Hello,

We sell workholding and robot accessories from a catalogue, mostly to small fabrication and welding shops. Many now own a collaborative arm and want to move it from job to job without drilling the table. Please design a switchable magnetic base for such an arm. We expect to sell 200 a year.

It must hold on thick steel plate and on pipe from 508 mm outside diameter upward, without exchanging parts. On thick plate we will rate it at 22,072 N breakaway and 4,846 N shear, and allow customers a tenth of that. Tell us what moments this leaves; the arm's reach, load and braking can be limited to suit. Arm, tool, load and accessories weigh up to 84 kg.

The arms are of the 10, 16 and 20 kg classes. Their foot is 190 mm across, with four M8 screws on a 170 mm circle and two 8 mm dowels 120 mm apart, on a line 10 mm off centre. Our brackets and cable clips need spare M8 and M4 threads around the arm.

There is often no power or air nearby, and the hold must survive a power cut. One person switches it by hand with at most 200 N; what they pull on must stand 250 N at its end. It must never switch itself off, even on thin steel. Grinding dust is everywhere, and summers reach 45 °C. The arm must be electrically connected to the steel below.

Parked on a table, it should fit 450 x 450 mm and stand no higher than 160 mm. Two people carry it, so 35 kg at most.

Works cost should stay under €2,500. Our shop mills, turns, welds and bends sheet; local firms cast, mould, forge, cut gears, grind, harden, plate and anodise.

Regards,
Product management

## Design

The rating sets the scale. A tenth of 22,072 N is 2,207 N in use, and a tenth of the shear is 485 N. The arm's 84 kg only presses the base down. What can lift it is the arm reaching out, so the spacing of the magnets matters as much as their pull.

**Two bars that can tilt**

A single block under the arm is the simplest layout. If it is 71 mm wide, it tips about its edge at 2,207 N x 35.5 mm = 78 N m, which is little for an arm. Two bars 325 mm apart allow 2,207 x 0.1625 = 359 N m across them. Along them, with bars 296 mm long, it is 2,207 x 0.148 = 327 N m. About the vertical, the shear allows 485 x 0.1625 = 79 N m.

Rigid bars can't sit on pipe: at 162.5 mm from the centre, a 508 mm pipe has already fallen away by 59 mm. So each bar hangs on a pivot along its length, 58 mm above its pole faces. On that pipe it must tilt asin(162.5 / 311) = 31.5°, and I allow 35° each way. A hardened 8 mm pin in a groove ends the swing. For table work a dog-point screw enters a hole in the bar's end block and fixes it flat; four turns free it.

**Pull without a supply**

Electromagnets let go in a power cut and need a cable, so I use permanent magnets that are switched by turning. Each cell has two neodymium discs, 50 mm across and 20 mm high, magnetised across the diameter. The lower is fixed and the upper turns. Opposed, they close their flux inside the bar; after half a turn they agree and drive it through the steel below.

One cell offers about 2 x 50 x 20 mm x 1.3 T = 2.6 mWb. Five give 13 mWb. The pole shoes have flat lands 12.5 mm wide, about 6,600 mm² per bar after the screw and dowel holes. At 2.0 T they pull B²A/2μ₀ = 10.5 kN and take 6.6 mWb. The rest feeds the sloping flanks beside them and the leakage. I estimate a little over 11 kN per bar, to be tested.

The housing is one piece of mild steel, so all five bores are cut in one set-up. A slot along its middle parts north from south except for thin bridges. These total about 510 mm², saturate near 2 T and waste about 1 mWb. Two separate pole bars would avoid that loss, but their half bores would have to be aligned at every assembly.

Each shoe's inner flank slopes at 4°, so a pair forms a shallow vee. A pipe of radius R touches it R sin 4° from the middle. That is 17.7 mm for 508 mm pipe and 23 mm, the flank's outer edge, for 660 mm. Wider pipe bears on the ridge between flank and land.

**One stroke for five magnets**

The user could turn each cell with a key, but that leaves ten states to check before trusting the base. Instead five equal gears couple a bar's rotors. With module 1.5 and 38 teeth their pitch diameter is 57 mm, which is also the cell pitch, so they mesh without idlers. Neighbours turn opposite ways and still reach the same state after 180°.

I estimate 4 N m per rotor on thin steel, the worst case, so 20 N m at the lever. With the hand centred 120 mm out on a 150 mm lever that is 167 N. At 250 N on its end the lever puts 37.5 N m into a 16 mm shaft. Its 6 mm cross pin then sees 37.5 / 0.016 = 2.3 kN on each shear plane, 83 MPa.

The magnets try to throw the lever back, so a ratchet with 15° clicks is meant to hold it within one click of where it is left. Its pawl is a hook loaded in tension, and the load draws it into the teeth. A small release lever beside the main one lifts it. Two hardened pins stop the ratchet wheel at off and full.

**Carrying the pull to the arm**

Plate and yokes are 6061-T6. They weigh about 7 kg; in steel they would add some 13 kg and break the 35 kg limit. The plate is 19 mm thick, with two hand slots and a window that saves 0.4 kg. It lies in a rebate of each yoke and stands 1 mm above them, because the arm's 190 mm foot overhangs the 176 mm plate.

At breakaway each pivot carries 22,072 / 4 = 5.5 kN. Where a yoke arm meets its beam, 58 mm away, the section is 22 x 40 mm and sees about 53 MPa.

The plate joint is harder. The bar pulls 88 mm outboard of the three M8 screws and pries the yoke round. With a plain ledge starting 14.5 mm inboard of them, they would carry 11,036 x 102.5 / 14.5 = 78 kN. That is 26 kN each, or 337 MPa on the 77 mm² under each head, beyond the alloy's yield. So two heels on each yoke reach further under the plate, between window and hand slots, and lengthen that lever to 49.5 mm. The total falls to 31 kN, about 10 kN each. The sharing won't be even: I estimate 18 kN on the worst screw. That is 234 MPa at best, but 281 on the 64 mm² of the smallest head the standard allows, above the alloy's guaranteed yield of 240. The recesses must be widened and deepened for hardened washers, which the model doesn't have yet.

Shoulder screws of 20 mm turn in bare bronze bushes, which also conduct. One bush locates the bar endwise with 0.1 mm of play; the other is shorter and floats, so length errors can't jam the bar.

**Making 200 a year**

The cost aim and the volume speak against dies and patterns. Plate, yokes, caps, covers and levers are milled from stock. Both wings are identical, one shoe fits four places and one gear fits ten. Gears are hobbed, case hardened and ground in the bore. Bushes and shafts are turned. Magnets are bought as plain discs with rim notches; pins, O-rings, small bushes and all screws but the shoulder screws are standard. Located covers and blocks take one dowel in a hole and its partner in a slot, so pieces interchange without fitting.

The caps are aluminium because steel would bridge the poles. An O-ring on the lever shaft, sealant under the cap and bonded stainless discs below keep dust out of the cells. There are no cables.

**Putting it together**

Shoes and closures go onto the housing first. Then each cell gets its fixed magnet, a PTFE disc and its rotor magnet, which settles opposed and shorts the pair before the next goes in. Rotors and gears follow, then cap, ratchet, cover, levers and end blocks. The yoke is lowered over the standing bar and the shoulder screws go in from outside. The plate comes last, at 20 N m per screw. For service, the cap lifts out between the end blocks once the lever and ratchet are off; slots in its edge take a blade.

**Against the brief**

- Size: met, 376 x 396 x 143 mm parked, of 450 x 450 x 160. A lever sweeps about 115 mm beyond its bar while switching.
- Mass: met, 30.2 kg of 35.
- Breakaway: missed at the plate's screw seats, which can yield at the full rating until they get their washers. Then both seats and pull are to be tested.
- Shear: to be tested. It needs friction of 4,846 / 22,072 = 0.22, and oil will lower it.
- Payload: to be tested along with the pull. If the rating is confirmed, 84 kg may stand still with its common centre up to 396 mm from the middle. The moments are 359, 327 and 79 N m, braking included. A 20 kg load at 1.5 m already takes 294 N m, so the largest arms can't use their full reach.
- Pipe from 508 mm: met for seating. The hold there is lower than on plate and has no rating. The magnets pull toward the pipe's axis, so only friction keeps an arm that reaches out sideways from rolling the base round it. Before we sell it for pipe, pull, slip and this rolling moment have to be measured on the thinnest wall we will allow, at 508 mm and above 660 mm, where only the ridges bear, and a tenth of the lowest values set as limits, which will cost the arm reach or load there.
- Hand force: 167 N by estimate, to be tested. Strength at 250 N: met in the cross pin, at 83 MPa, and in the lever, whose 13 x 28 mm handle sees 37.5 N m / 1,700 mm³ = 22 MPa of 240; the shaft, gears and stops behind them are to be tested.
- Never switching itself off: not shown. The ratchet is there for it, but 20 N m at 17 mm puts 1.2 kN on hook and tooth. Their strength, also after falling back a click, has to be worked out and tested.
- Switching off safely: missed. Nothing damps the lever. On thin steel it flies back over the release lever when the pawl is lifted and can pinch a finger, so it must be held first. Before the base is released for sale, this must change so that only the hand holding the main lever can lift the pawl. A grip in that lever has to reach the pawl at every click of the half turn, though the pawl stays on the bar, and let it drop back into the teeth when the hand lets go. Its linkage past the shaft and cover has to be worked out, and so does the force that frees the hook while the magnets load it. The model doesn't have this change yet: it still has the separate release lever.
- No power or air, and hold through a power cut: met.
- Dust: to be tested.
- 45 °C: met for the magnets, which are good to 80 °C, but open for the pull. They lose about 3% of their flux between 20 and 45 °C, so it must be measured hot.
- Electrical connection: to be tested, since it passes through press fits and threads in anodised pieces, thread locker and pivot grease. Should these insulate, each magnet housing needs a strap to the arm's foot.
- Arm foot and spare threads: met, with four M8 on 170 mm, dowel holes 120 mm apart and 10 mm off centre, and eight M8 and four M4 spare.
- Cost: not costed; to be worked out against €2,500 before release. Shared pieces, stock material and standard parts serve it.

design.py (build123d, millimetres) builds the pieces and their assembly, and ends with product, the parts list, where each made piece names the folder of its shop programs. Its other words: bodies: what moves as one, the first standing still; joins: how the copies of a body hold; joints: a tree, each at 0 in the pose drawn; stops: copies that meet at the end of a range; couples: gears, screws, belts and cables; followers: pushed along until they touch; springs: their two ends; order: each copy with the way it comes from, and how far; show: about six seconds of the product at work; stands: false if it is held, hung or bolted down; mounted: what a wall, door or bench holds; carries: the load of its use; yearly: how many are made in a year; spec: the ratings, loads, sizes and flows of such a product; tools: tool points with their payload. Part 1 of 2:

FILE: design.py
"""Switchable magnetic base for a collaborative arm: one mounting plate on two pivoting magnet bars."""
from math import acos, asin, atan2, cos, degrees, hypot, pi, radians, sin, sqrt, tan

from build123d import *


# ---- Whole base
LENGTH, HEIGHT = 376, 143
PIVOT_Y, PIVOT_Z = 162.5, 58
TILT = 35  # swing of a bar each way, for pipes from 460 across
THROW = 180  # switch lever, clockwise from off to full
LEAD_IN, EDGE_BREAK = 0.5, 0.3  # at bores, seats and shaft ends; on bushes, rings and edges that a hand meets
RUN = 0.06  # running play, off the shaft
FLOAT = 0.2  # under ratchet wheel, pawl and main lever
GAP = 0.3  # between faces that must not bear on each other
BUSH_PRESS, CLOSE_IN = 0.05, 0.04  # a turned bush is so much larger outside, and its bore closes so much when it is pressed in
PIN_PRESS, PIN_SLIP = 0.02, 0.02  # holes that grip a pin take the undersize dowel reamer, those that lift off one the oversize
REAM_STOCK, REAM_ROOM = 0.2, 1  # a reamed hole is drilled so much smaller and deeper
PITCH = {3: 0.5, 4: 0.7, 6: 1, 8: 1.25, 12: 1.75}
TAP_DRILL = {3: 2.5, 4: 3.3, 6: 5, 8: 6.8, 12: 10.2}
COUNTERBORE = {6: (6.6, 11, 6.5), 8: (9, 14, 8.5)}  # hole, recess and its depth for ISO 4762 heads
DOWEL_D, DOWEL_L, DOWEL_DEPTH = 6, 16, 9  # locate shoes, cap and end blocks
DOWEL_SLOT_L = 7.5  # these and the ratchet cover take their first pin in a hole and their second in a slot, so their distance may scatter or grow

# ---- Mounting plate
PLATE_W, PLATE_T, PLATE_CORNER = 176, 19, 1
PLATE_Z = HEIGHT - PLATE_T
EDGE_R = 3
WINDOW, WINDOW_R = 90, 5
GRIP_X, GRIP_W, GRIP_L = 132, 40, 98
ARM_PCD, ARM_DOWEL_D = 170, 8  # arm flange: 4 x M8 on PCD 170, two 8 H7 dowel holes 120 apart
ARM_BOLTS = [(ARM_PCD / 2 * cos(radians(a)), ARM_PCD / 2 * sin(radians(a))) for a in (45, 135, 225, 315)]
ARM_DOWELS = [(10, y) for y in (60, -60)]
ACCESSORY_M8 = [(s * x, y) for y in (67.5, -67.5) for x in (166, 95) for s in (-1, 1)]
ACCESSORY_M4 = [(x, y) for x in (-170.5, 170.5) for y in (-13.5, 13.5)]
JOINT_Y, JOINT_PITCH = 74.5, 132.5
JOINT_SCREWS = [(k * JOINT_PITCH, JOINT_Y) for k in (-1, 0, 1)]
JOINT_DOWELS = [(k * JOINT_PITCH / 2, JOINT_Y) for k in (-1, 1)]
JOINT_DOWEL_D, JOINT_DOWEL_L = 8, 32
JOINT_SLOT_L, JOINT_SLOT_DEPTH = 9.5, 17  # in the underside, for each yoke's second dowel
JOINT_HOLE = 8.4  # ISO 273 fine, for the widest seat under the heads

# ---- Yoke: its origin lies on the pivot axis
ARM_T, FORK_R = 22, 19
FORK_X = LENGTH / 2 - ARM_T
TIP_R, CROWN_R, THROAT_R = 34.5, 105, 35
FOOT_CLEAR = 1  # the arm's foot overhangs the plate, and passes over the yokes by so much
YOKE_TOP, YOKE_LEDGE, YOKE_UNDER = HEIGHT - FOOT_CLEAR - PIVOT_Z, PLATE_Z - PIVOT_Z, 103 - PIVOT_Z
YOKE_BACK, REBATE_Y, BEAM_Y = 60 - PIVOT_Y, PLATE_W / 2 + GAP - PIVOT_Y, 104.5 - PIVOT_Y
HEEL_X, HEEL_Y, FLANK_Y = (72, 108), 25 - PIVOT_Y, 52 - PIVOT_Y  # heels under the plate take the prying off its screws
HEEL_R, HEEL_BLEND = 5, 10
CROWN_AT = (-sqrt((CROWN_R - TIP_R) ** 2 - (YOKE_TOP - CROWN_R) ** 2), YOKE_TOP - CROWN_R)
THROAT_AT = (-TIP_R - THROAT_R, YOKE_UNDER - THROAT_R)
YOKE_SCREWS = [(x, y - PIVOT_Y) for x, y in JOINT_SCREWS]
YOKE_DOWELS = [(x, y - PIVOT_Y) for x, y in JOINT_DOWELS]

# ---- Pivots
SHOULDER_D, SHOULDER_HEAD_D, SHOULDER_HEAD_H, SHOULDER_THREAD = 20, 28, 9, 13  # M12, short and low enough to lie inside the arm
NECK_D, NECK_L, KEY_AF, KEY_DEPTH, KEY_PILOT_D, KEY_PILOT = 9.6, 3, 8, 6, 8.2, 7  # its round thread relief and its socket
BOSS_D, BOSS_H = 30, 1.5  # the end block's thrust face
PILOT_DEPTH = 4  # the shoulder sits so deep in the boss
PIVOT_BUSH = (SHOULDER_D, 24, 12, SHOULDER_HEAD_D, 2)  # bore, outside, length, flange and its thickness
END_PLAY = 0.1  # of that bush between boss and head: it alone locates the bar along its axis
FLOATING_BUSH = (*PIVOT_BUSH[:2], 11, SHOULDER_HEAD_D, 1.5)  # at the other end, clear of boss and head
SHOULDER_L = PILOT_DEPTH + PIVOT_BUSH[2] + END_PLAY
PIVOT_RECESS_D = SHOULDER_HEAD_D + 1
TILT_PIN_R, TILT_PIN_D, TILT_PIN_L, PULL_DEPTH = 24, 8, 28, 8  # ISO 8735, flush in the arm below each pivot
GROOVE_W, GROOVE_DEPTH = 9, 4.5
LOCK_Y, LOCK_L, DOG_D, DOG_L = -24, 20, 5.5, 4  # ISO 4028 M8 beside the locating pivot
LOCK_HOLE, LOCK_DEPTH, LOCK_TURNS = 6, 3.5, 4  # its dog in this hole fixes the bar flat; so many turns free it

# ---- Magnet bar: X along it, +Y outboard, heights from the pole faces
BAR_L, BAR_W, BAR_CHAMFER = 296, 71, 1.5
SHOE_T, HOUSING_H, CAP_T = 12, 47, 22
CAP_L = BAR_L - 2 * GAP  # lifts out between the end blocks
CAP_Z = SHOE_T + HOUSING_H
CAP_TOP = CAP_Z + CAP_T
SHOE_W, VEE_W, VEE_SLOPE = 22.5, 10, 4  # width and degrees of a flank of the vee
VEE_DEPTH = VEE_W * tan(radians(VEE_SLOPE))
MODULE, TEETH, GEAR_T, BACKLASH = 1.5, 38, 9, 0.15
CELL_PITCH = MODULE * TEETH
CELLS = [k * CELL_PITCH for k in range(-2, 3)]
OUTER_CELLS = [x for x in CELLS if x]
BORE_D, ROTOR_BORE_D, MAGNET_D, MAGNET_H = 50.3, 50.8, 50, 20  # the bore is wider where the rotor turns
SLOT_L, SLOT_W, BRIDGE_H = 292, 16, 8  # parts the north side from the south but for thin bridges
CLOSURE_D, CLOSURE_T, SLIP_D, SLIP_T = 50, 1.5, 49.5, 0.5
FIXED_Z = SHOE_T + CLOSURE_T
ROTOR_Z = FIXED_Z + MAGNET_H + SLIP_T
ROTOR_BORE_DEPTH = CAP_Z - FIXED_Z - MAGNET_H
KEY_PIN_D, KEY_PIN_L, KEY_PIN_Z = 6, 14, 27  # through the outboard wall into the notch of each fixed magnet
CAP_SCREWS = [(s * 1.5 * CELL_PITCH, y) for y in (25, -25) for s in (-1, 1)]
CAP_DOWELS = [(x, 27) for x in (-CELL_PITCH / 2, 139)]
PRY_SLOTS, PRY_L, PRY_W, PRY_H = [(x, BAR_W / 2) for x, _ in CAP_SCREWS[:2]], 16, 6, 2  # for a blade, to lift the cap
SHOE_Y = 27  # line of a shoe's screws and dowels
SHOE_SCREWS = [(k * CELL_PITCH, SHOE_Y) for k in (-1.5, -0.5, 0.5, 1.5)]
SHOE_DOWELS = [(x, SHOE_Y) for x in (-98, 98)]
BLOCK_T, BLOCK_W, BLOCK_Z = 16, 69.5, 8
BLOCK_X = BAR_L / 2 + BLOCK_T
BOSS_X = BLOCK_X + BOSS_H
PIVOT_RECESS = round(LENGTH / 2 - BOSS_X - END_PLAY / 2 - PIVOT_BUSH[2] + PIVOT_BUSH[4], 2)
BLOCK_SCREWS = [(y, z) for z in (19, 43) for y in (-26.5, 26.5)]
BLOCK_DOWELS = [(y, 31) for y, _ in BLOCK_SCREWS[:2]]
M6_DEPTH, M8_DEPTH = 13, 17  # blind threads in the housing

# ---- Rotors and cap
CARRIER_D, CARRIER_T = 49.5, 7
RING_BORE, RING_D, RING_H, RING_PRESS = 47, ROTOR_BORE_D - 0.2, 4.5, 0.08  # guides a carrier in the housing's bore, grown by its press fit
CARRIER_Z = ROTOR_Z + MAGNET_H
GEAR_Z = CARRIER_Z + CARRIER_T
GEAR_BORE, GEAR_PRESS, GEAR_SEAT = 20, 0.04, 5  # above its seat a gear slides, and turns until it drops over the legs
GEAR_HOLE, GEAR_HOLE_DEPTH = 4.2, 7  # the floors of these holes press the legs to their depth
GEAR_PHASE = 90 / TEETH  # a quarter pitch between legs and teeth: all five gears mesh with their magnets in line
MARK_AT, MARK_D = (0, -20), 3  # timing hole over the magnet's north pole, inboard at off
LEG_D, LEG_L, NOTCH_PLAY = 4, 30, 0.2  # the legs centre the rotor magnet and keep it off the bore
LEGS = [(x, -3) for x in (-20, 20)]  # both off centre toward north, so a reversed magnet doesn't fit
ROTOR_BUSH, SHAFT_BUSH = (12, 14, 7, 20, 1), (GEAR_BORE, 24, 10, 28, 1)
JOURNAL_L, BUSH_SEAT, BUSH_BEND = 6.5, 7, 1  # the seat's chamfer clears the bend of a wrapped flange
ROTOR_FLOAT = 0.6  # over each stack of magnets, carrier and gear
GEAR_ROOM_R, RELIEF_R = 31, 6.5
ROOF_Z = GEAR_Z + GEAR_T + ROTOR_FLOAT + ROTOR_BUSH[4]
GEAR_ROOM_H = round(ROOF_Z - CAP_Z, 1)
CAP_EDGE_R = 1
ORING_BORE, ORING_CORD, ORING_Z, GLAND_D, GLAND_W = 17, 1.5, 78, 17.6, 2.1

# ---- Ratchet
RATCHET_Z, RATCHET_T, HEX_AF, HEX_PLAY, HEX_CORNER = CAP_TOP + FLOAT, 8, 17, 0.12, 1
WHEEL_R, ROOT_R, CLICK, TOOTH_LAND = 18, 15.8, 15, 1.6  # click and land in degrees
CORNER_R = 1.05  # roots and the hook's throat are milled, not wire cut
LUG_R, LUG_W, LUG_FILLET = 25, 10, 2.1
STOP_D, STOP_L, STOP_SEAT = 6, 24, 7.5
STOP_PINS = [(x, (LUG_W + STOP_D) / 2) for x in (21, -21)]  # off and full
HOOK_ANGLE, HOOK_GAP, HOOK_WEDGE, NOSE_R, HOOK_W = 110, 0.6, 35, 0.9, 4.5  # the load draws the hook in
TOOTH_ANGLES = range(HOOK_ANGLE - CLICK, HOOK_ANGLE + THROW + 2 * CLICK, CLICK)
PAWL_AT = (28.5, 25.5)
PAWL_BOSS_R, PAWL_CLEAR, PAWL_LIFT = 6.5, 1.2, 15
PAWL_SHAFT_D, FLAT_AT, PAWL_SEAT = 9, 2.5, 9
PAWL_BUSH_D, PAWL_BUSH_L = 12, 10  # ISO 2795, flush in cap and cover
FLAT_CORNER = 0.6  # where the flat meets the round
SPRING_X, SPRING_Y, SPRING_HOLE = 16, 20.5, 6
SPRING_D, SPRING_WIRE, SPRING_COILS, SPRING_FREE = 5, 0.7, 9, 18  # a finger lifts the pawl with 3.4 to 5.5 N

# ---- Ratchet cover and levers
COVER, COVER_X, COVER_R, COVER_H, COVER_EDGE_R = 69.5, 5, 8, 27, 1
LEDGE_Y, LEDGE_H = 17, 19
COVER_SCREWS = [(31.5, 9.5), (-20, -25)]
COVER_RECESS_D, COVER_RECESS, WASHER_T = 12.5, 7.6, 1.6
ROOM_R, ROOM_H = 27, 9
ROOM_X, ROOM_Y, ROOM_CORNER = (-18, 35.5), (15.5, 32.3), 6.5  # the pawl's room
SEAT_W, SEAT_DEPTH, SEAT_R = 10, 0.8, 2.1  # the spring's seat in the wall
SPRING_L = ROOM_Y[1] + SEAT_DEPTH - SPRING_Y
TICK_FROM, TICK_TO, TICK_W = 18, 23, 0.6  # off and full
COVER_BUSH, BUSH_PROUD = (16, 20, 14, 30, 2), 0.6
FLANGE_RECESS_D = COVER_BUSH[3] + 0.4
LEVER_L, LEVER_W, LEVER_CORNER, LEVER_TOP, HANDLE_T = 150, 28, 4, 130, 13
LEVER_Z = CAP_TOP + COVER_H + BUSH_PROUD + FLOAT
LEVER_H = LEVER_TOP - LEVER_Z
ROOT_X, ROOT_BEND_R, LEVER_UNDER_R = -19, 8, 2
LEVER_BORE, LEVER_BORE_DEPTH = COVER_BUSH[0], 18
CROSS_PIN_D, CROSS_PIN_L, CROSS_PIN_Z, SHAFT_TOP = 6, 26, 117, 125
RELEASE_L, RELEASE_W, RELEASE_T, RELEASE_BOSS_R, RELEASE_BLEND, RELEASE_SKEW = 73, 9.5, 7, 6.5, 3.5, -1.5
SET_SCREW_L = 4  # M3
RELEASE_Z = CAP_TOP + LEDGE_H + 0.5
PAWL_SHAFT_L = RELEASE_Z + RELEASE_T - CAP_TOP + PAWL_SEAT

ON_BASE, BELOW_FACE = (Align.CENTER, Align.CENTER, Align.MIN), (Align.CENTER, Align.CENTER, Align.MAX)


def turned(point, angle):
    """A point turned about the origin."""
    c, s = cos(radians(angle)), sin(radians(angle))
    return (point[0] * c - point[1] * s, point[0] * s + point[1] * c)


def both_sides(points):
    return [(x, s * y) for s in (1, -1) for x, y in points]


def top(z):
    return Plane.XY.offset(z)


def under(z=0):
    """A face that looks down; X and Y stay as they are seen from above."""
    return lambda points: Locations(*[Pos(x, y, z) * Rot(180, 0, 0) for x, y in points])


def corners_at(sketch, points):
    return [sketch.vertices().sort_by_distance((*p, 0))[0] for p in points]


def blind_thread(d, depth):
    Hole(d / 2, depth)
    Hole(TAP_DRILL[d] / 2, depth + 3 * PITCH[d])


def seat(d, depth=None, lead=LEAD_IN):
    """A reamed or bored hole with its lead-in."""
    Hole(d / 2, depth)
    Cone(d / 2, d / 2 + lead, lead, align=BELOW_FACE, mode=Mode.SUBTRACT)


def blind_seat(d, depth):
    seat(d, depth)
    Hole(round(d - REAM_STOCK, 1) / 2, depth + REAM_ROOM)


def slotted_seat(d, length, depth, pilot=True):
    """For the second dowel of a pair along X: it holds across their line only. A round pilot hole runs on through the piece."""
    with BuildPart() as slot:
        with BuildSketch():
            SlotOverall(length, d + PIN_SLIP)
        extrude(amount=-depth)
        with BuildSketch():
            SlotOverall(length + 2 * LEAD_IN, d + PIN_SLIP + 2 * LEAD_IN)
        extrude(amount=-LEAD_IN, taper=45)
    add(slot.part, mode=Mode.SUBTRACT)
    if pilot:
        Hole((d - REAM_STOCK) / 2)


def broken_mouth(d):
    Cone(d / 2, d / 2 + EDGE_BREAK, EDGE_BREAK, align=BELOW_FACE, mode=Mode.SUBTRACT)


def screw_recess(d):
    hole, recess, depth = COUNTERBORE[d]
    CounterBoreHole(hole / 2, recess / 2, depth)


def revolved(outline):
    """A turned piece from its half section, as (radius, z)."""
    with BuildPart() as piece:
        with BuildSketch(Plane.XZ):
            with BuildLine():
                Polyline(*outline, close=True)
            make_face()
        revolve(axis=Axis.Z)
    return piece.part


def d_section(play, skew=0):
    """The pawl shaft where it has its flat, or with no play the hole that takes it."""
    with BuildSketch() as section:
        with Locations(Rot(0, 0, skew + 90)):
            Circle((PAWL_SHAFT_D - play) / 2)
        with Locations(Rot(0, 0, skew) * Pos(0, FLAT_AT - play / 2)):
            Rectangle(2 * PAWL_SHAFT_D, PAWL_SHAFT_D, align=(Align.CENTER, Align.MIN), mode=Mode.SUBTRACT)
        fillet(section.vertices(), FLAT_CORNER)
    return section.sketch


# ---- Frame
def make_mounting_plate():
    with BuildPart() as plate:
        Box(LENGTH, PLATE_W, PLATE_T, align=ON_BASE)
        fillet(plate.edges().filter_by(Axis.Z), PLATE_CORNER)
        chamfer(plate.edges().group_by(Axis.Z)[-1], LEAD_IN)
        chamfer(plate.edges().group_by(Axis.Z)[0], EDGE_BREAK)
        with BuildSketch():
            RectangleRounded(WINDOW, WINDOW, WINDOW_R)
            with Locations((-GRIP_X, 0), (GRIP_X, 0)):
                SlotOverall(GRIP_L, GRIP_W, rotation=90)
        extrude(amount=PLATE_T, mode=Mode.SUBTRACT)
        faces = plate.faces().sort_by(Axis.Z)
        fillet([e for face in (faces[0], faces[-1]) for wire in face.inner_wires() for e in wire.edges()], EDGE_R)
        with Locations(top(PLATE_T)):
            with Locations(*ARM_BOLTS, *ACCESSORY_M8):
                Hole(8 / 2)
            with Locations(*ACCESSORY_M4):
                Hole(4 / 2)
            with Locations(*ARM_DOWELS):
                seat(ARM_DOWEL_D)
            with Locations(*both_sides(JOINT_SCREWS)):
                CounterBoreHole(JOINT_HOLE / 2, COUNTERBORE[8][1] / 2, COUNTERBORE[8][2])
                broken_mouth(COUNTERBORE[8][1])
        with under()(both_sides(JOINT_DOWELS[:1])):
            seat(JOINT_DOWEL_D)
        with under()(both_sides(JOINT_DOWELS[1:])):
            slotted_seat(JOINT_DOWEL_D, JOINT_SLOT_L, JOINT_SLOT_DEPTH)
    return plate.part


def yoke_section(stock=0):
    """The yoke seen along the pivot axis; stock is left in the rebate."""
    crown_end = tuple(-v * TIP_R / (CROWN_R - TIP_R) for v in CROWN_AT)
    throat_start = (-TIP_R, THROAT_AT[1])
    wall, ledge = REBATE_Y - stock, YOKE_LEDGE + stock
    with BuildSketch() as section:
        with BuildLine():
            Polyline((THROAT_AT[0], YOKE_UNDER), (HEEL_Y, YOKE_UNDER), (HEEL_Y, ledge), (wall, ledge), (wall, YOKE_TOP), (CROWN_AT[0], YOKE_TOP))
            RadiusArc((CROWN_AT[0], YOKE_TOP), crown_end, CROWN_R)
            ThreePointArc(crown_end, (0, -TIP_R), (-TIP_R, 0))
            Line((-TIP_R, 0), throat_start)
            RadiusArc(throat_start, (THROAT_AT[0], YOKE_UNDER), -THROAT_R)
        make_face()
    return section.sketch


def heel_corners():
    """The ledge's back edge from left to right. It leaves the window and the hand slots open."""
    right = [(HEEL_X[0], YOKE_BACK), (HEEL_X[0], HEEL_Y), (HEEL_X[1], HEEL_Y), (HEEL_X[1], FLANK_Y)]
    return [(-x, y) for x, y in right[::-1]] + right


def behind_the_ledge():
    corners, far = heel_corners(), HEEL_Y - HEEL_BLEND
    with BuildSketch() as room:
        Polygon((-LENGTH, far), (LENGTH, far), (LENGTH, FLANK_Y), *corners[::-1], (-LENGTH, FLANK_Y), align=None)
        fillet(corners_at(room, [p for p in corners if p[1] == HEEL_Y]), HEEL_R)
        fillet(corners_at(room, [p for p in corners if p[1] != HEEL_Y]), HEEL_BLEND)
    return room.sketch


def make_yoke():
    with BuildPart() as yoke:
        extrude(Plane.YZ * yoke_section(), LENGTH / 2, both=True)
        ends = yoke.faces().filter_by(Axis.X).edges()
        fillet([e for e in ends if e.bounding_box().max.Y > REBATE_Y + 1], EDGE_R)
        with BuildSketch():
            with Locations((0, BEAM_Y)):
                RectangleRounded(2 * FORK_X, PLATE_W, FORK_R, align=(Align.CENTER, Align.MIN))
        extrude(amount=HEIGHT, both=True, mode=Mode.SUBTRACT)
        fillet(yoke.edges(Select.NEW), EDGE_R)
        extrude(behind_the_ledge(), HEIGHT, dir=(0, 0, 1), mode=Mode.SUBTRACT)
        back_edges = yoke.edges(Select.NEW)
        rebate = yoke.faces().filter_by(lambda face: face.center().Y < REBATE_Y + GAP and face.center().Z > YOKE_LEDGE - GAP)
        chamfer([e for e in yoke.edges() if e in back_edges or sum(e in face.edges() for face in rebate) == 1], EDGE_BREAK)
        for side in (1, -1):
            with Locations(Pos(side * LENGTH / 2, 0, 0) * Rot(0, side * 90, 0)):
                CounterBoreHole(PIVOT_BUSH[1] / 2, PIVOT_RECESS_D / 2, PIVOT_RECESS, ARM_T)
                broken_mouth(PIVOT_RECESS_D)
                with Locations((0, 0, -PIVOT_RECESS)):
                    seat(PIVOT_BUSH[1], ARM_T)
                with Locations((side * TILT_PIN_R, 0)):
                    seat(TILT_PIN_D - PIN_PRESS, ARM_T)
        with Locations(Pos(LENGTH / 2, LOCK_Y, 0) * Rot(0, 90, 0)):
            Hole(8 / 2, ARM_T)
        with Locations(top(YOKE_LEDGE)):
            with Locations(*YOKE_SCREWS):
                Hole(8 / 2)
            with Locations(*YOKE_DOWELS):
                seat(JOINT_DOWEL_D - PIN_PRESS)
    return yoke.part


def shoulder_outline():
    """Hangs from the underside of its head, as (radius, z) from the tip."""
    r, head, end, lead = (SHOULDER_D - RUN) / 2, SHOULDER_HEAD_D / 2, -SHOULDER_L - SHOULDER_THREAD, 0.7 * PITCH[12]
    return [(12 / 2 - lead, end), (12 / 2, end + lead), (12 / 2, -SHOULDER_L), (r - EDGE_BREAK, -SHOULDER_L), (r, EDGE_BREAK - SHOULDER_L), (r, 0), (head, 0)]


def make_shoulder_screw():
    shank, head = shoulder_outline(), SHOULDER_HEAD_D / 2
    with BuildPart() as screw:
        add(revolved([(0, shank[0][1]), *shank, (head, SHOULDER_HEAD_H - LEAD_IN), (head - LEAD_IN, SHOULDER_HEAD_H), (0, SHOULDER_HEAD_H)]))
        with BuildSketch(Plane.XZ):
            with Locations((SHOULDER_D / 2, -SHOULDER_L - NECK_L / 2)):
                SlotOverall(SHOULDER_D - NECK_D, NECK_L)
        revolve(axis=Axis.Z, mode=Mode.SUBTRACT)
        with Locations(top(SHOULDER_HEAD_H)):
            Hole(KEY_PILOT_D / 2, KEY_PILOT)
        with BuildSketch(top(SHOULDER_HEAD_H)):
            add(key_socket())
        extrude(amount=-KEY_DEPTH, mode=Mode.SUBTRACT)
    return screw.part


def key_socket():
    return hexagon(KEY_AF + RUN, EDGE_BREAK)


def bush_outline(bore, outside, length, flange, flange_t, lead=EDGE_BREAK):
    """A flanged bush that stands on its flange, as (radius, z)."""
    return [(bore / 2 + lead, 0), (flange / 2, 0), (flange / 2, flange_t), (outside / 2, flange_t), (outside / 2, length - lead), (outside / 2 - lead, length), (bore / 2 + lead, length), (bore / 2, length - lead), (bore / 2, lead)]


def as_turned(bore, outside, *rest):
    """A bush's sizes before it is pressed in."""
    return (bore + CLOSE_IN, outside + BUSH_PRESS, *rest)


def make_pivot_bush():
    return revolved(bush_outline(*as_turned(*PIVOT_BUSH)))


def make_floating_bush():
    return revolved(bush_outline(*as_turned(*FLOATING_BUSH)))


# ---- Magnet bar
def housing_outline():
    with BuildSketch() as outline:
        Rectangle(BAR_L, BAR_W)
        chamfer(outline.vertices(), BAR_CHAMFER)
    return outline.sketch


def make_magnet_housing():
    with BuildPart() as housing:
        extrude(housing_outline(), HOUSING_H)
        with Locations(top(HOUSING_H)):
            with Locations(*[(x, 0) for x in CELLS]):
                Hole(BORE_D / 2)
                seat(ROTOR_BORE_D, ROTOR_BORE_DEPTH)
            with Locations(*CAP_SCREWS):
                blind_thread(8, M8_DEPTH)
            with Locations(*CAP_DOWELS):
                blind_seat(DOWEL_D - PIN_PRESS, DOWEL_DEPTH)
        with BuildSketch(top(BRIDGE_H)):
            SlotOverall(SLOT_L, SLOT_W)
        extrude(amount=HOUSING_H, mode=Mode.SUBTRACT)
        with Locations(*[Pos(x, BAR_W / 2, KEY_PIN_Z - SHOE_T) * Rot(-90, 0, 0) for x in CELLS]):
            seat(KEY_PIN_D - PIN_PRESS, KEY_PIN_L)
        with under()(both_sides(SHOE_SCREWS)):
            blind_thread(6, M6_DEPTH)
        with under()(both_sides(SHOE_DOWELS)):
            blind_seat(DOWEL_D - PIN_PRESS, DOWEL_DEPTH)
        for side in (1, -1):
            with Locations(*[Pos(side * BAR_L / 2, y, z - SHOE_T) * Rot(0, side * 90, 0) for y, z in BLOCK_SCREWS]):
                blind_thread(6, M6_DEPTH)
            with Locations(*[Pos(side * BAR_L / 2, y, z - SHOE_T) * Rot(0, side * 90, 0) for y, z in BLOCK_DOWELS]):
                blind_seat(DOWEL_D - PIN_PRESS, DOWEL_DEPTH)
    return housing.part


def make_pole_shoe():
    """The flanks of a bar's two shoes form a vee that seats on pipe up to 660 across; wider pipe bears where flank and flat meet."""
    outer, inner = BAR_W / 2, BAR_W / 2 - SHOE_W
    with BuildPart() as shoe:
        with BuildSketch(Plane.YZ):
            Polygon((inner + VEE_W, 0), (outer, 0), (outer, SHOE_T), (inner, SHOE_T), (inner, VEE_DEPTH), align=None)
        extrude(amount=BAR_L / 2, both=True)
        chamfer(shoe.edges().filter_by(Axis.Z).group_by(Axis.Y)[-1], BAR_CHAMFER)
        with under()(SHOE_SCREWS):
            screw_recess(6)
        with Locations((*SHOE_DOWELS[0], SHOE_T)):
            seat(DOWEL_D)
        with Locations((*SHOE_DOWELS[1], SHOE_T)):
            slotted_seat(DOWEL_D, DOWEL_SLOT_L, DOWEL_DEPTH)
    return shoe.part


def make_end_block():
    """Lies on its inner face, the pivot at the origin and +Y up the bar."""
    with BuildPart() as block:
        with BuildSketch():
            with Locations((0, BLOCK_Z - PIVOT_Z)):
                Rectangle(BLOCK_W, CAP_TOP - BLOCK_Z, align=(Align.CENTER, Align.MIN))
        extrude(amount=BLOCK_T)
        with BuildSketch(top(BLOCK_T)):
            SlotArc(groove_line(), GROOVE_W)
        extrude(amount=-GROOVE_DEPTH, mode=Mode.SUBTRACT)
        with Locations(top(BLOCK_T)):
            Cylinder(BOSS_D / 2, BOSS_H, align=ON_BASE)
        chamfer(block.edges().group_by(Axis.Z)[-1], LEAD_IN)
        with Locations(top(BLOCK_T + BOSS_H)):
            seat(SHOULDER_D, PILOT_DEPTH)
            Hole(12 / 2)
        with Locations(top(BLOCK_T)):
            with Locations((LOCK_Y, 0)):
                seat(LOCK_HOLE, LOCK_DEPTH)
            with Locations(*[(y, z - PIVOT_Z) for y, z in BLOCK_SCREWS]):
                screw_recess(6)
        dowels = [(y, z - PIVOT_Z) for y, z in BLOCK_DOWELS]
        with under()(dowels[:1]):
            seat(DOWEL_D)
        with under()(dowels[1:]):
            slotted_seat(DOWEL_D, DOWEL_SLOT_L, DOWEL_DEPTH)
    return block.part


def groove_line():
    """The tilt pin meets the groove's ends at full tilt."""
    half = TILT - degrees((GROOVE_W - TILT_PIN_D) / 2 / TILT_PIN_R)
    return Edge.make_three_point_arc(*[turned((0, -TILT_PIN_R), a) for a in (-half, 0, half)])


def gear_room():
    with BuildSketch() as room:
        with Locations(*[(x, 0) for x in CELLS]):
            Circle(GEAR_ROOM_R)
        with Locations(COVER_SCREWS[1]):
            Circle(RELIEF_R)
    return room.sketch


def make_cap():
    with BuildPart() as cap:
        Box(CAP_L, BAR_W, CAP_T, align=ON_BASE)
        fillet(cap.edges() - cap.edges().group_by(Axis.Z)[0], CAP_EDGE_R)
        chamfer(cap.edges().group_by(Axis.Z)[0], EDGE_BREAK)
        extrude(gear_room(), GEAR_ROOM_H, dir=(0, 0, 1), mode=Mode.SUBTRACT)
        with under(GEAR_ROOM_H)([(x, 0) for x in OUTER_CELLS]):
            seat(ROTOR_BUSH[1], BUSH_SEAT, BUSH_BEND)
        with under(GEAR_ROOM_H)([(0, 0)]):
            seat(SHAFT_BUSH[1])
        with under()(CAP_DOWELS[:1]):
            blind_seat(DOWEL_D + PIN_SLIP, DOWEL_DEPTH)
        with BuildSketch():
            with Locations(CAP_DOWELS[1]):
                SlotOverall(DOWEL_SLOT_L, DOWEL_D + PIN_SLIP)
        extrude(amount=DOWEL_DEPTH, mode=Mode.SUBTRACT)
        chamfer(cap.edges(Select.LAST).group_by(Axis.Z)[0], LEAD_IN)
        with BuildSketch():
            with Locations(*PRY_SLOTS):
                SlotOverall(PRY_L, PRY_W)
        extrude(amount=PRY_H, mode=Mode.SUBTRACT)
        with Locations(top(CAP_T)):
            with Locations(*CAP_SCREWS):
                screw_recess(8)
                broken_mouth(COUNTERBORE[8][1])
            with Locations(*COVER_SCREWS):
                Hole(6 / 2, CAP_T - GEAR_ROOM_H)
            with Locations(*STOP_PINS):
                seat(STOP_D - PIN_PRESS, CAP_T - GEAR_ROOM_H)
            with Locations(PAWL_AT):
                blind_seat(PAWL_BUSH_D, PAWL_BUSH_L)
    return cap.part


def make_shaft_bush():
    """Solid, for the O-ring runs in it."""
    return revolved(bush_outline(*as_turned(*SHAFT_BUSH)))


def make_bottom_closure():
    with BuildPart() as closure:
        Cylinder(CLOSURE_D / 2, CLOSURE_T, align=ON_BASE)
    return closure.part


def make_slip_disc():
    with BuildPart() as disc:
        Cylinder(SLIP_D / 2, SLIP_T, align=ON_BASE)
    return disc.part


# ---- Rotors
def rotor_foot():
    """The guide ring's seat, the disc, the gear's seat and the ramp up to it, as (radius, z)."""
    ring_seat, rim, gear_seat, c = (RING_BORE + RING_PRESS) / 2, CARRIER_D / 2, (GEAR_BORE + GEAR_PRESS) / 2, LEAD_IN
    return [(0, 0), (ring_seat - c, 0), (ring_seat, c), (ring_seat, RING_H), (rim, RING_H), (rim, CARRIER_T - c), (rim - c, CARRIER_T), (gear_seat, CARRIER_T),
            (gear_seat, CARRIER_T + GEAR_SEAT), ((GEAR_BORE - RUN) / 2, CARRIER_T + GEAR_SEAT + c)]


def carrier_outline():
    journal, lead, shoulder, c = (ROTOR_BUSH[0] - RUN) / 2, (GEAR_BORE - RUN) / 2, CARRIER_T + GEAR_T, LEAD_IN
    return [*rotor_foot(), (lead, shoulder - c), (lead - c, shoulder), (journal, shoulder), (journal, shoulder + JOURNAL_L - c), (journal - c, shoulder + JOURNAL_L), (0, shoulder + JOURNAL_L)]


def shaft_outline():
    journal, neck, c = (SHAFT_BUSH[0] - RUN) / 2, (LEVER_BORE - RUN) / 2, LEAD_IN
    hex_top, end = RATCHET_Z + RATCHET_T - CARRIER_Z, SHAFT_TOP - CARRIER_Z
    return [*rotor_foot(), (journal, hex_top - 2 * c), (journal - 2 * c, hex_top), (neck, hex_top), (neck, end - c), (neck - c, end), (0, end)]


def make_rotor_carrier():
    with BuildPart() as carrier:
        add(revolved(carrier_outline()))
        with Locations(*[(x, y, CARRIER_T) for x, y in LEGS]):
            Hole((LEG_D - PIN_PRESS) / 2)
    return carrier.part


def hexagon(across, corner):
    with BuildSketch() as section:
        RegularPolygon(across / 2, 6, major_radius=False)
        fillet(section.vertices(), corner)
    return section.sketch


def shaft_hexagon():
    return hexagon(HEX_AF - HEX_PLAY, 2 * HEX_CORNER)


def make_lever_shaft():
    with BuildPart() as shaft:
        add(revolved(shaft_outline()))
        with BuildSketch(top(ORING_Z - CARRIER_Z)):
            Circle(GEAR_BORE)
            Circle(GLAND_D / 2, mode=Mode.SUBTRACT)
        extrude(amount=GLAND_W / 2, both=True, mode=Mode.SUBTRACT)
        with BuildSketch(top(RATCHET_Z - CARRIER_Z)):
            Circle(GEAR_BORE)
            add(shaft_hexagon(), mode=Mode.SUBTRACT)
        extrude(amount=RATCHET_T, mode=Mode.SUBTRACT)
        with Locations(*[(x, y, CARRIER_T) for x, y in LEGS]):
            Hole((LEG_D - PIN_PRESS) / 2)
        with Locations(Pos(0, 0, CROSS_PIN_Z - CARRIER_Z) * Rot(90, 0, 0)):
            Hole(CROSS_PIN_D / 2)
    return shaft.part


def make_guide_ring():
    with BuildPart() as ring:
        Cylinder(RING_D / 2, RING_H, align=ON_BASE)
        Hole(RING_BORE / 2)
        chamfer(ring.edges().filter_by(GeomType.CIRCLE).group_by(Axis.Z)[0], EDGE_BREAK)
    return ring.part


def gear_outline():
    """Involute teeth, 20 degrees, the first on +X."""
    pitch_r = MODULE * TEETH / 2
    base_r, tip_r, root_r = pitch_r * cos(radians(20)), pitch_r + MODULE, pitch_r - 1.25 * MODULE

    def involute(r):
        return tan(acos(base_r / r)) - acos(base_r / r)

    def half_tooth(r):
        return degrees((pi * MODULE / 2 - BACKLASH) / (2 * pitch_r) + involute(pitch_r) - involute(max(r, base_r)))

    radii = [root_r + (tip_r - root_r) * k / 5 for k in range(6)]
    with BuildSketch() as outline:
        with BuildLine():
            for k in range(TEETH):
                a = 360 * k / TEETH
                rising = [turned((r, 0), a - half_tooth(r)) for r in radii]
                falling = [turned((r, 0), a + half_tooth(r)) for r in reversed(radii)]
                Spline(*rising)
                RadiusArc(rising[-1], falling[0], -tip_r)
                Spline(*falling)
                RadiusArc(falling[-1], turned((root_r, 0), a + 360 / TEETH - half_tooth(root_r)), -root_r)
        make_face()
    return outline.sketch


def make_gear():
    with BuildPart() as gear:
        extrude(gear_outline(), GEAR_T, dir=(0, 0, 1))
        with under()([(0, 0)]):
            seat(GEAR_BORE)
        with under()([turned(p, -GEAR_PHASE) for p in LEGS]):
            seat(GEAR_HOLE, GEAR_HOLE_DEPTH)
        fillet(gear.edges().filter_by(GeomType.CIRCLE).group_by(Axis.Z)[-2], LEAD_IN)
        with under()([turned(MARK_AT, -GEAR_PHASE)]):
            Hole(MARK_D / 2)
    return gear.part


# ---- Ratchet
def tooth_ramp():
    """Centre of a root's round, the next tooth's tip and the ramp's slope between them, with the locking face on +X."""
    centre, tip = (ROOT_R + CORNER_R, CORNER_R), turned((WHEEL_R, 0), CLICK - TOOTH_LAND)
    out, along = tip[0] - centre[0], tip[1] - centre[1]
    return centre, tip, atan2(out, along) + asin(CORNER_R / hypot(out, along))


def wheel_blank():
    with BuildSketch() as blank:
        Circle(WHEEL_R)
        RectangleRounded(LUG_R, LUG_W, LUG_FILLET, align=(Align.MIN, Align.CENTER))
        fillet(corners_at(blank, both_sides([(sqrt(WHEEL_R**2 - LUG_W**2 / 4), LUG_W / 2)])), LUG_FILLET)
    return blank.sketch


def wheel_outline():
    centre, tip, slope = tooth_ramp()
    foot = (centre[0] - CORNER_R * cos(slope), centre[1] + CORNER_R * sin(slope))
    with BuildSketch() as gap:
        with BuildLine():
            Polyline((centre[0], 0), (WHEEL_R + 2, 0), (WHEEL_R + 2, tip[1]), tip, foot)
            ThreePointArc(foot, (ROOT_R, CORNER_R), (centre[0], 0))
        make_face()
    with BuildSketch() as outline:
        add(wheel_blank())
        with Locations(*[Rot(0, 0, a) for a in TOOTH_ANGLES]):
            add(gap.sketch, mode=Mode.SUBTRACT)
    return outline.sketch


def make_ratchet_wheel():
    with BuildPart() as wheel:
        extrude(wheel_outline(), RATCHET_T, dir=(0, 0, 1))
        extrude(hexagon(HEX_AF, HEX_CORNER), RATCHET_T, mode=Mode.SUBTRACT)
    return wheel.part


def pawl_outline():
    """About the pawl's own axis, engaged. Its back lies on the cover's wall when it is lifted."""
    def at_hook(out, along):
        x, y = turned((out, along), HOOK_ANGLE)
        return (x - PAWL_AT[0], y - PAWL_AT[1])

    centre, _, slope = tooth_ramp()
    nose = centre[0] + (NOSE_R - CORNER_R + (HOOK_GAP + NOSE_R - centre[1]) * sin(slope)) / cos(slope)
    point = nose - NOSE_R / tan(radians(HOOK_WEDGE / 2))
    clear, wall = WHEEL_R + PAWL_CLEAR, ROOM_Y[1] - PAWL_AT[1]
    tip, throat = at_hook(point, HOOK_GAP), at_hook(sqrt(clear**2 - HOOK_GAP**2), HOOK_GAP)
    brow = at_hook(point + (HOOK_W - HOOK_GAP) / tan(radians(HOOK_WEDGE)), HOOK_W)
    heel = turned((turned(brow, -PAWL_LIFT)[0], wall), PAWL_LIFT)
    back = turned((-4 * PAWL_BOSS_R, wall), PAWL_LIFT)
    belly = at_hook(*turned((clear, 0), -HOOK_ANGLE / 2))
    neck = turned((PAWL_BOSS_R, 0), degrees(atan2(back[1], back[0]) - acos(PAWL_BOSS_R / hypot(*back))))
    chin = turned((PAWL_BOSS_R, 0), degrees(atan2(belly[1], belly[0]) + acos(PAWL_BOSS_R / hypot(*belly))))
    with BuildSketch() as outline:
        with BuildLine():
            Polyline(neck, back, heel, brow, tip, throat)
            RadiusArc(throat, belly, clear)
            Line(belly, chin)
            ThreePointArc(chin, (PAWL_BOSS_R, 0), neck)
        make_face()
        fillet(corners_at(outline, [tip]), NOSE_R)
        fillet(corners_at(outline, [throat, heel, belly]), CORNER_R)
    return outline.sketch


def make_pawl():
    with BuildPart() as pawl:
        extrude(pawl_outline(), RATCHET_T, dir=(0, 0, 1))
        extrude(d_section(0, RELEASE_SKEW), RATCHET_T, dir=(0, 0, 1), mode=Mode.SUBTRACT)
        with Locations(Pos(SPRING_X - PAWL_AT[0], SPRING_Y - PAWL_AT[1], RATCHET_T / 2) * Rot(-90, 0, 0)):
            Cylinder(SPRING_HOLE / 2, SPRING_L, align=ON_BASE, mode=Mode.SUBTRACT)
        fillet(pawl.edges(Select.LAST).sort_by(Axis.Y)[0], LEAD_IN)
    return pawl.part


def make_pawl_shaft():
    with BuildPart() as shaft:
        Cylinder((PAWL_SHAFT_D - RUN) / 2, PAWL_SHAFT_L, align=ON_BASE)
        chamfer(shaft.edges().filter_by(GeomType.CIRCLE), LEAD_IN)
        with BuildSketch(top(PAWL_SEAT + FLOAT)):
            with Locations((0, FLAT_AT / 2)):
                Rectangle(2 * PAWL_SHAFT_D, PAWL_SHAFT_D, align=(Align.CENTER, Align.MIN))
            add(d_section(RUN), mode=Mode.SUBTRACT)
        extrude(amount=PAWL_SHAFT_L, mode=Mode.SUBTRACT)
    return shaft.part


def make_pawl_spring():
    with BuildPart() as spring:
        Cylinder(SPRING_D / 2, SPRING_L, align=ON_BASE)
        Hole(SPRING_D / 2 - SPRING_WIRE)
    return spring.part


def cover_outline(outboard=COVER / 2):
    with BuildSketch() as outline:
        with Locations((COVER_X, -COVER / 2)):
            RectangleRounded(COVER, COVER / 2 + outboard, COVER_R, align=(Align.CENTER, Align.MIN))
    return outline.sketch


def ratchet_room():
    with BuildSketch() as room:
        Circle(ROOM_R)
        with Locations((ROOM_X[0], ROOM_Y[0])):
            RectangleRounded(ROOM_X[1] - ROOM_X[0], ROOM_Y[1] - ROOM_Y[0], ROOM_CORNER, align=(Align.MIN, Align.MIN))
        with Locations((SPRING_X, ROOM_Y[1] + SEAT_DEPTH)):
            RectangleRounded(SEAT_W, SEAT_W, SEAT_R, align=(Align.CENTER, Align.MAX))
    return room.sketch


def make_ratchet_cover():
    with BuildPart() as cover:
        extrude(cover_outline(LEDGE_Y), COVER_H)
        fillet(cover.edges().group_by(Axis.Z)[-1], COVER_EDGE_R)
        extrude(cover_outline(), LEDGE_H)
        extrude(ratchet_room(), ROOM_H, dir=(0, 0, 1), mode=Mode.SUBTRACT)
        with Locations(top(COVER_H)):
            CounterBoreHole(COVER_BUSH[1] / 2, FLANGE_RECESS_D / 2, COVER_BUSH[4] - BUSH_PROUD)
            with Locations((0, 0, BUSH_PROUD - COVER_BUSH[4])):
                seat(COVER_BUSH[1])
            with Locations(*COVER_SCREWS):
                CounterBoreHole(COUNTERBORE[6][0] / 2, COVER_RECESS_D / 2, COVER_RECESS)
        with Locations((*PAWL_AT, LEDGE_H)):
            seat(PAWL_BUSH_D)
        with under(ROOM_H)(STOP_PINS[:1]):
            blind_seat(STOP_D, STOP_SEAT)
        with under(ROOM_H)(STOP_PINS[1:]):
            slotted_seat(STOP_D, DOWEL_SLOT_L, STOP_SEAT, pilot=False)
        with BuildSketch(top(COVER_H)):
            with PolarLocations((TICK_FROM + TICK_TO) / 2, 2):
                SlotCenterToCenter(TICK_TO - TICK_FROM, TICK_W)
        extrude(amount=-0.45 * TICK_W, taper=45, mode=Mode.SUBTRACT)
    return cover.part


def make_cover_bush():
    return revolved(bush_outline(*as_turned(*COVER_BUSH)))


# ---- Levers
def release_outline():
    with BuildSketch() as outline:
        Circle(RELEASE_BOSS_R)
        RectangleRounded(RELEASE_L, RELEASE_W, 2 * LEAD_IN, align=(Align.MAX, Align.CENTER))
        fillet(corners_at(outline, both_sides([(-sqrt(RELEASE_BOSS_R**2 - RELEASE_W**2 / 4), RELEASE_W / 2)])), RELEASE_BLEND)
    return outline.sketch


def make_release_lever():
    with BuildPart() as lever:
        extrude(release_outline(), RELEASE_T, dir=(0, 0, 1))
        chamfer(lever.edges().group_by(Axis.Z)[-1], LEAD_IN)
        extrude(d_section(0), RELEASE_T, dir=(0, 0, 1), mode=Mode.SUBTRACT)
        with Locations(Pos(0, 0, RELEASE_T / 2) * Rot(-90, 0, 0)):
            Cylinder(3 / 2, 2 * RELEASE_BOSS_R, align=ON_BASE, mode=Mode.SUBTRACT)  # M3 onto the flat
    return lever.part


def lever_outline():
    with BuildSketch() as outline:
        Rectangle(LEVER_L, LEVER_W, align=(Align.MAX, Align.CENTER))
        fillet(outline.vertices().group_by(Axis.X)[0], LEVER_CORNER)
        Circle(LEVER_W / 2)
    return outline.sketch


def lever_undercut():
    """What is taken from under the handle, as (x, z): finger room over the cap."""
    rise = LEVER_H - HANDLE_T
    bends = [(ROOT_X, 0), (ROOT_X - rise, rise)]
    with BuildSketch() as undercut:
        Polygon((-2 * LEVER_L, -rise), (LEVER_W, -rise), (LEVER_W, 0), *bends, (-2 * LEVER_L, rise), align=None)
        fillet(corners_at(undercut, bends), ROOT_BEND_R)
    return undercut.sketch


def make_main_lever():
    with BuildPart() as lever:
        extrude(lever_outline(), LEVER_H, dir=(0, 0, 1))
        extrude(Plane.XZ * lever_undercut(), LEVER_W, both=True, mode=Mode.SUBTRACT)
        underside = lever.faces().filter_by(lambda face: face.normal_at().Z < -0.1)
        fillet([e for e in lever.edges() if sum(e in face.edges() for face in underside) == 1], LEVER_UNDER_R)
        fillet(lever.edges().group_by(Axis.Z)[-1], EDGE_R)
        with under()([(0, 0)]):
            seat(LEVER_BORE, LEVER_BORE_DEPTH)
        with Locations(Pos(0, 0, CROSS_PIN_Z - LEVER_Z) * Rot(90, 0, 0)):
            Hole((CROSS_PIN_D - PIN_PRESS) / 2)
    return lever.part


# ---- Bought parts
def socketed(outline, key, z, depth):
    """A turned screw with a hexagon socket in its end at z."""
    with BuildPart() as screw:
        add(revolved(outline))
        with BuildSketch(top(z)):
            RegularPolygon(key / 2, 6, major_radius=False)
        extrude(amount=-depth, mode=Mode.SUBTRACT)
    return screw.part


def cap_screw(d, length):
    head, key = {6: (10, 5), 8: (13, 6)}[d]
    return socketed([(0, -length), (d / 2 - 0.6, -length), (d / 2, 0.6 - length), (d / 2, 0), (head / 2, 0), (head / 2, 0.9 * d), (0.45 * head, d), (0, d)], key, d, 0.55 * d)


def make_lock_screw():
    return socketed([(0, -LOCK_L), (DOG_D / 2, -LOCK_L), (DOG_D / 2, DOG_L - LOCK_L), (4, DOG_L + 1 - LOCK_L), (4, -0.6), (3.4, 0), (0, 0)], 4, 0, 5)


def make_set_screw():
    return socketed([(0, -SET_SCREW_L), (1.15, -SET_SCREW_L), (1.5, 0.35 - SET_SCREW_L), (1.5, 0), (0, 0)], 1.5, 0, 1.5)


def pin(d, length):
    c = d / 10
    return revolved([(0, 0), (d / 2 - c, 0), (d / 2, c), (d / 2, length - c), (d / 2 - c, length), (0, length)])


def make_tilt_pin():
    with BuildPart() as stop:
        add(pin(TILT_PIN_D, TILT_PIN_L))
        with Locations(top(TILT_PIN_L)):
            Hole(5 / 2, PULL_DEPTH)  # M5, for a puller
    return stop.part


def make_pawl_bush():
    with BuildPart() as bush:
        Cylinder(PAWL_BUSH_D / 2, PAWL_BUSH_L, align=ON_BASE)
        Hole(PAWL_SHAFT_D / 2)
        chamfer(bush.edges().filter_by(GeomType.CIRCLE), EDGE_BREAK)
    return bush.part


def make_cover_washer():
    return revolved([(3.2, 0), (6, 0), (6, WASHER_T), (3.2, WASHER_T)])


def make_o_ring():
    with BuildPart() as ring:
        Torus((ORING_BORE + ORING_CORD) / 2, ORING_CORD / 2)
    return ring.part


def magnet(pin_d, notches):
    """Each notch is (point, angle): it runs from a pin at that point out through the rim."""
    with BuildPart() as disc:
        Cylinder(MAGNET_D / 2, MAGNET_H, align=ON_BASE)
        chamfer(disc.edges().filter_by(GeomType.CIRCLE), LEAD_IN)
        with BuildSketch():
            with Locations(*[Pos(*point) * Rot(0, 0, angle) * Pos(MAGNET_D / 2, 0) for point, angle in notches]):
                SlotCenterToCenter(MAGNET_D, pin_d + NOTCH_PLAY)
        extrude(amount=MAGNET_H, mode=Mode.SUBTRACT)
    return disc.part


def make_fixed_magnet():
    """North is at the notch, so outboard whichever face is up."""
    return magnet(KEY_PIN_D, [((0, BAR_W / 2 - KEY_PIN_L), 90)])


def make_rotor_magnet():
    """North is on -Y, the side to which both notches are shifted: at off it lies over the fixed magnet's south."""
    return magnet(LEG_D, zip(LEGS, (180, 0)))


# ---- Places
WINGS = [Rot(0, 0, a) * Pos(0, PIVOT_Y, 0) for a in (0, 180)]  # rear, front
ENDS = [wing * Rot(0, 0, a) for wing in WINGS for a in (0, 180)]
LOCATING_ENDS, FLOATING_ENDS = ENDS[::2], ENDS[1::2]
OUTWARD, DOWNWARD, OUTBOARD = Rot(0, 90, 0), Rot(180, 0, 0), Rot(-90, 0, 0)
PAWL_PLACE = Pos(*PAWL_AT) * Rot(0, 0, RELEASE_SKEW)

def on_wings(points, z, turn=Location()):
    return [wing * Pos(x, y, z) * turn for wing in WINGS for x, y in points]


def on_ends(x, points=((0, PIVOT_Z),), turn=OUTWARD, ends=ENDS):
    return [end * Pos(x, y, z) * turn for end in ends for y, z in points]


if __name__ == "__main__":
    centre, cells, outer = [(0, 0)], [(x, 0) for x in CELLS], [(x, 0) for x in OUTER_CELLS]
    yoke, housing, shoe, block, cap = make_yoke(), make_magnet_housing(), make_pole_shoe(), make_end_block(), make_cap()
    closure, slip, carrier, shaft, gear = make_bottom_closure(), make_slip_disc(), make_rotor_carrier(), make_lever_shaft(), make_gear()
    wheel, pawl, pawl_shaft, spring = make_ratchet_wheel(), make_pawl(), make_pawl_shaft(), make_pawl_spring()
    cover, cover_bush, release, lever = make_ratchet_cover(), make_cover_bush(), make_release_lever(), make_main_lever()
    tilt_pin, shoulder, lock, set_screw, washer, o_ring = make_tilt_pin(), make_shoulder_screw(), make_lock_screw(), make_set_screw(), make_cover_washer(), make_o_ring()
    pivot_bush, rotor_bush, shaft_bush, pawl_bush = make_pivot_bush(), revolved(bush_outline(*ROTOR_BUSH)), make_shaft_bush(), make_pawl_bush()
    fixed_magnet, rotor_magnet, ring, floating_bush, key_pin = make_fixed_magnet(), make_rotor_magnet(), make_guide_ring(), make_floating_bush(), pin(KEY_PIN_D, KEY_PIN_L)
    m8x25, m8x30, m6x16, m6x20, m6x30 = cap_screw(8, 25), cap_screw(8, 30), cap_screw(6, 16), cap_screw(6, 20), cap_screw(6, 30)
    joint_dowel, dowel, leg, stop_pin, cross_pin = pin(JOINT_DOWEL_D, JOINT_DOWEL_L), pin(DOWEL_D, DOWEL_L), pin(LEG_D, LEG_L), pin(STOP_D, STOP_L), pin(CROSS_PIN_D, CROSS_PIN_L)
    assembly = Compound(children=[
        Pos(0, 0, PLATE_Z) * make_mounting_plate(),  # Mounting plate-1
        *[at * yoke for at in on_wings(centre, PIVOT_Z)],  # Yoke
        *[at * m8x30 for at in on_wings(YOKE_SCREWS, HEIGHT - COUNTERBORE[8][2])],  # Plate screw
        *[at * joint_dowel for at in on_wings(YOKE_DOWELS, PLATE_Z - JOINT_DOWEL_L / 2)],  # Yoke dowel
        *[at * pivot_bush for at in on_ends(LENGTH / 2 - PIVOT_RECESS + PIVOT_BUSH[4], turn=OUTWARD * DOWNWARD, ends=LOCATING_ENDS)],  # Pivot bush
        *[at * floating_bush for at in on_ends(LENGTH / 2 - PIVOT_RECESS + FLOATING_BUSH[4], turn=OUTWARD * DOWNWARD, ends=FLOATING_ENDS)],  # Floating bush
        *[at * tilt_pin for at in on_ends(LENGTH / 2 - TILT_PIN_L, [(0, PIVOT_Z - TILT_PIN_R)])],  # Tilt pin
        *[at * lock for at in on_ends(BLOCK_X - LOCK_DEPTH + LOCK_L, [(LOCK_Y, PIVOT_Z)], ends=LOCATING_ENDS)],  # Lock screw
        *[at * shoulder for at in on_ends(BOSS_X - PILOT_DEPTH + SHOULDER_L)],  # Shoulder screw
        *[at * block for at in on_ends(BAR_L / 2, turn=Plane.YZ.location)],  # End block
        *[at * m6x20 for at in on_ends(BLOCK_X - COUNTERBORE[6][2], BLOCK_SCREWS)],  # Block screw
        *[at * dowel for at in on_ends(BAR_L / 2 - DOWEL_L / 2, BLOCK_DOWELS)],  # Block dowel
        *[at * housing for at in on_wings(centre, SHOE_T)],  # Magnet housing
        *[end * shoe for end in ENDS],  # Pole shoe
        *[at * m6x16 for at in on_wings(both_sides(SHOE_SCREWS), COUNTERBORE[6][2], DOWNWARD)],  # Shoe screw
        *[at * dowel for at in on_wings(both_sides(SHOE_DOWELS), SHOE_T - DOWEL_L / 2)],  # Shoe dowel
        *[at * closure for at in on_wings(cells, SHOE_T)],  # Bottom closure
        *[at * key_pin for at in on_wings([(x, BAR_W / 2 - KEY_PIN_L) for x in CELLS], KEY_PIN_Z, OUTBOARD)],  # Key pin
        *[at * fixed_magnet for at in on_wings(cells, FIXED_Z)],  # Fixed magnet
        *[at * slip for at in on_wings(cells, FIXED_Z + MAGNET_H)],  # Slip disc
        *[at * rotor_magnet for at in on_wings(cells, ROTOR_Z)],  # Rotor magnet
        *[at * carrier for at in on_wings(outer, CARRIER_Z)],  # Rotor carrier
        *[at * shaft for at in on_wings(centre, CARRIER_Z)],  # Lever shaft
        *[at * ring for at in on_wings(cells, CARRIER_Z + RING_H, DOWNWARD)],  # Guide ring
        *[at * gear for at in on_wings(cells, GEAR_Z, Rot(0, 0, GEAR_PHASE))],  # Gear
        *[at * leg for at in on_wings([(x + dx, dy) for x in CELLS for dx, dy in LEGS], GEAR_Z + GEAR_HOLE_DEPTH - LEG_L)],  # Drive leg
        *[at * o_ring for at in on_wings(centre, ORING_Z)],  # Shaft seal
        *[at * cap for at in on_wings(centre, CAP_Z)],  # Cap
        *[at * dowel for at in on_wings(CAP_DOWELS, CAP_Z - DOWEL_L / 2)],  # Cap dowel
        *[at * m8x25 for at in on_wings(CAP_SCREWS, CAP_TOP - COUNTERBORE[8][2])],  # Cap screw
        *[at * rotor_bush for at in on_wings(outer, ROOF_Z - ROTOR_BUSH[4])],  # Rotor bush
        *[at * shaft_bush for at in on_wings(centre, ROOF_Z - SHAFT_BUSH[4])],  # Shaft bush
        *[at * pawl_bush for at in on_wings([PAWL_AT], CAP_TOP - PAWL_BUSH_L)],  # Lower pawl bush
        *[at * stop_pin for at in on_wings(STOP_PINS, ROOF_Z)],  # Stop pin
        *[at * wheel for at in on_wings(centre, RATCHET_Z)],  # Ratchet wheel
        *[at * pawl for at in on_wings([PAWL_AT], RATCHET_Z)],  # Pawl
        *[at * pawl_shaft for at in on_wings(centre, CAP_TOP - PAWL_SEAT, PAWL_PLACE)],  # Pawl shaft
        *[at * spring for at in on_wings([(SPRING_X, SPRING_Y)], RATCHET_Z + RATCHET_T / 2, OUTBOARD)],  # Pawl spring
        *[at * cover for at in on_wings(centre, CAP_TOP)],  # Ratchet cover
        *[at * cover_bush for at in on_wings(centre, CAP_TOP + COVER_H + BUSH_PROUD, DOWNWARD)],  # Cover bush
        *[at * pawl_bush for at in on_wings([PAWL_AT], CAP_TOP + LEDGE_H - PAWL_BUSH_L)],  # Upper pawl bush
        *[at * washer for at in on_wings(COVER_SCREWS, CAP_TOP + COVER_H - COVER_RECESS)],  # Cover washer
        *[at * m6x30 for at in on_wings(COVER_SCREWS, CAP_TOP + COVER_H - COVER_RECESS + WASHER_T)],  # Cover screw
        *[at * release for at in on_wings(centre, RELEASE_Z, PAWL_PLACE)],  # Release lever
        *[at * set_screw for at in on_wings(centre, RELEASE_Z + RELEASE_T / 2, PAWL_PLACE * Pos(0, FLAT_AT - RUN / 2 + SET_SCREW_L) * OUTBOARD)],  # Set screw
        *[at * lever for at in on_wings(centre, LEVER_Z)],  # Main lever
        *[at * cross_pin for at in on_wings([(0, -CROSS_PIN_L / 2)], CROSS_PIN_Z, OUTBOARD)],  # Cross pin
    ])


# ---- Product
SIDES = ("rear", "front")
UP, DOWN = [0, 0, 1], [0, 0, -1]
UNLOCKED, UNSCREWED = 360 * LOCK_TURNS, 360 * (LENGTH / 2 - BLOCK_X) / PITCH[8]
PER_WING = {"Plate screw": 3, "Yoke dowel": 2, "Tilt pin": 2, "Shoulder screw": 2, "Key pin": 5, "End block": 2, "Block screw": 8,
            "Block dowel": 4, "Pole shoe": 2, "Shoe screw": 8, "Shoe dowel": 4, "Bottom closure": 5, "Fixed magnet": 5, "Slip disc": 5, "Rotor magnet": 5,
            "Rotor carrier": 4, "Guide ring": 5, "Gear": 5, "Drive leg": 10, "Cap dowel": 2, "Cap screw": 4, "Rotor bush": 4, "Stop pin": 2, "Cover washer": 2, "Cover screw": 2}


def copies(w, *names):
    """All copies of these pieces on wing w."""
    return [f"{name}-{w * PER_WING.get(name, 1) + k + 1}" for name in names for k in range(PER_WING.get(name, 1))]


def one(w, name, k=0):
    return copies(w, name)[k]


def spot(w, x, y, z):
    return [round(v, 3) for v in (WINGS[w] * Pos(x, y, z)).position]


def rotor(w, cell):
    """Carrier, guide ring, gear and both legs of a cell."""
    x = CELLS[cell]
    carrier = one(w, "Rotor carrier", OUTER_CELLS.index(x)) if x else one(w, "Lever shaft")
    return [carrier, one(w, "Guide ring", cell), one(w, "Gear", cell), *copies(w, "Drive leg")[2 * cell:2 * cell + 2]]


def rotor_name(w, cell):
    return f"{SIDES[w]} rotor {cell + 1}" if CELLS[cell] else f"{SIDES[w]} switch"


def wing_bodies(w):
    bodies = {rotor_name(w, cell): [*rotor(w, cell), one(w, "Rotor magnet", cell)] for cell in range(len(CELLS))}
    bodies[f"{SIDES[w]} switch"] += copies(w, "Shaft seal", "Ratchet wheel", "Main lever", "Cross pin")
    return {f"{SIDES[w]} bar": copies(w, "Magnet housing", "Pole shoe", "Shoe screw", "Shoe dowel", "Bottom closure", "Fixed magnet", "Slip disc", "Cap", "Cap dowel",
                                     "Cap screw", "Rotor bush", "Shaft bush", "Stop pin", "Ratchet cover", "Cover bush", "Cover washer", "Cover screw", "Pawl spring",
                                     "Lower pawl bush", "Upper pawl bush", "End block", "Block screw", "Block dowel", "Key pin", "Shoulder screw"),
            **bodies, f"{SIDES[w]} pawl": copies(w, "Pawl", "Pawl shaft", "Release lever", "Set screw"), f"{SIDES[w]} lock": copies(w, "Lock screw")}


def wing_joins(w):
    held = [("Yoke", "press", ("Yoke dowel", "Pivot bush", "Floating bush", "Tilt pin")), ("Magnet housing", "press", ("Shoe dowel", "Cap dowel", "Block dowel", "Key pin")),
            ("Magnet housing", "glue", ("Bottom closure", "Fixed magnet")), ("Cap", "press", ("Rotor bush", "Shaft bush", "Lower pawl bush", "Stop pin")),
            ("Ratchet cover", "press", ("Cover bush", "Upper pawl bush")), ("Main lever", "press", ("Cross pin",))]
    rotors = [rotor(w, cell) for cell in range(len(CELLS))]
    return [[copy, one(w, host), how] for host, how, names in held for copy in copies(w, *names)] + [[copy, carrier, "press"] for carrier, *rest in rotors for copy in rest]
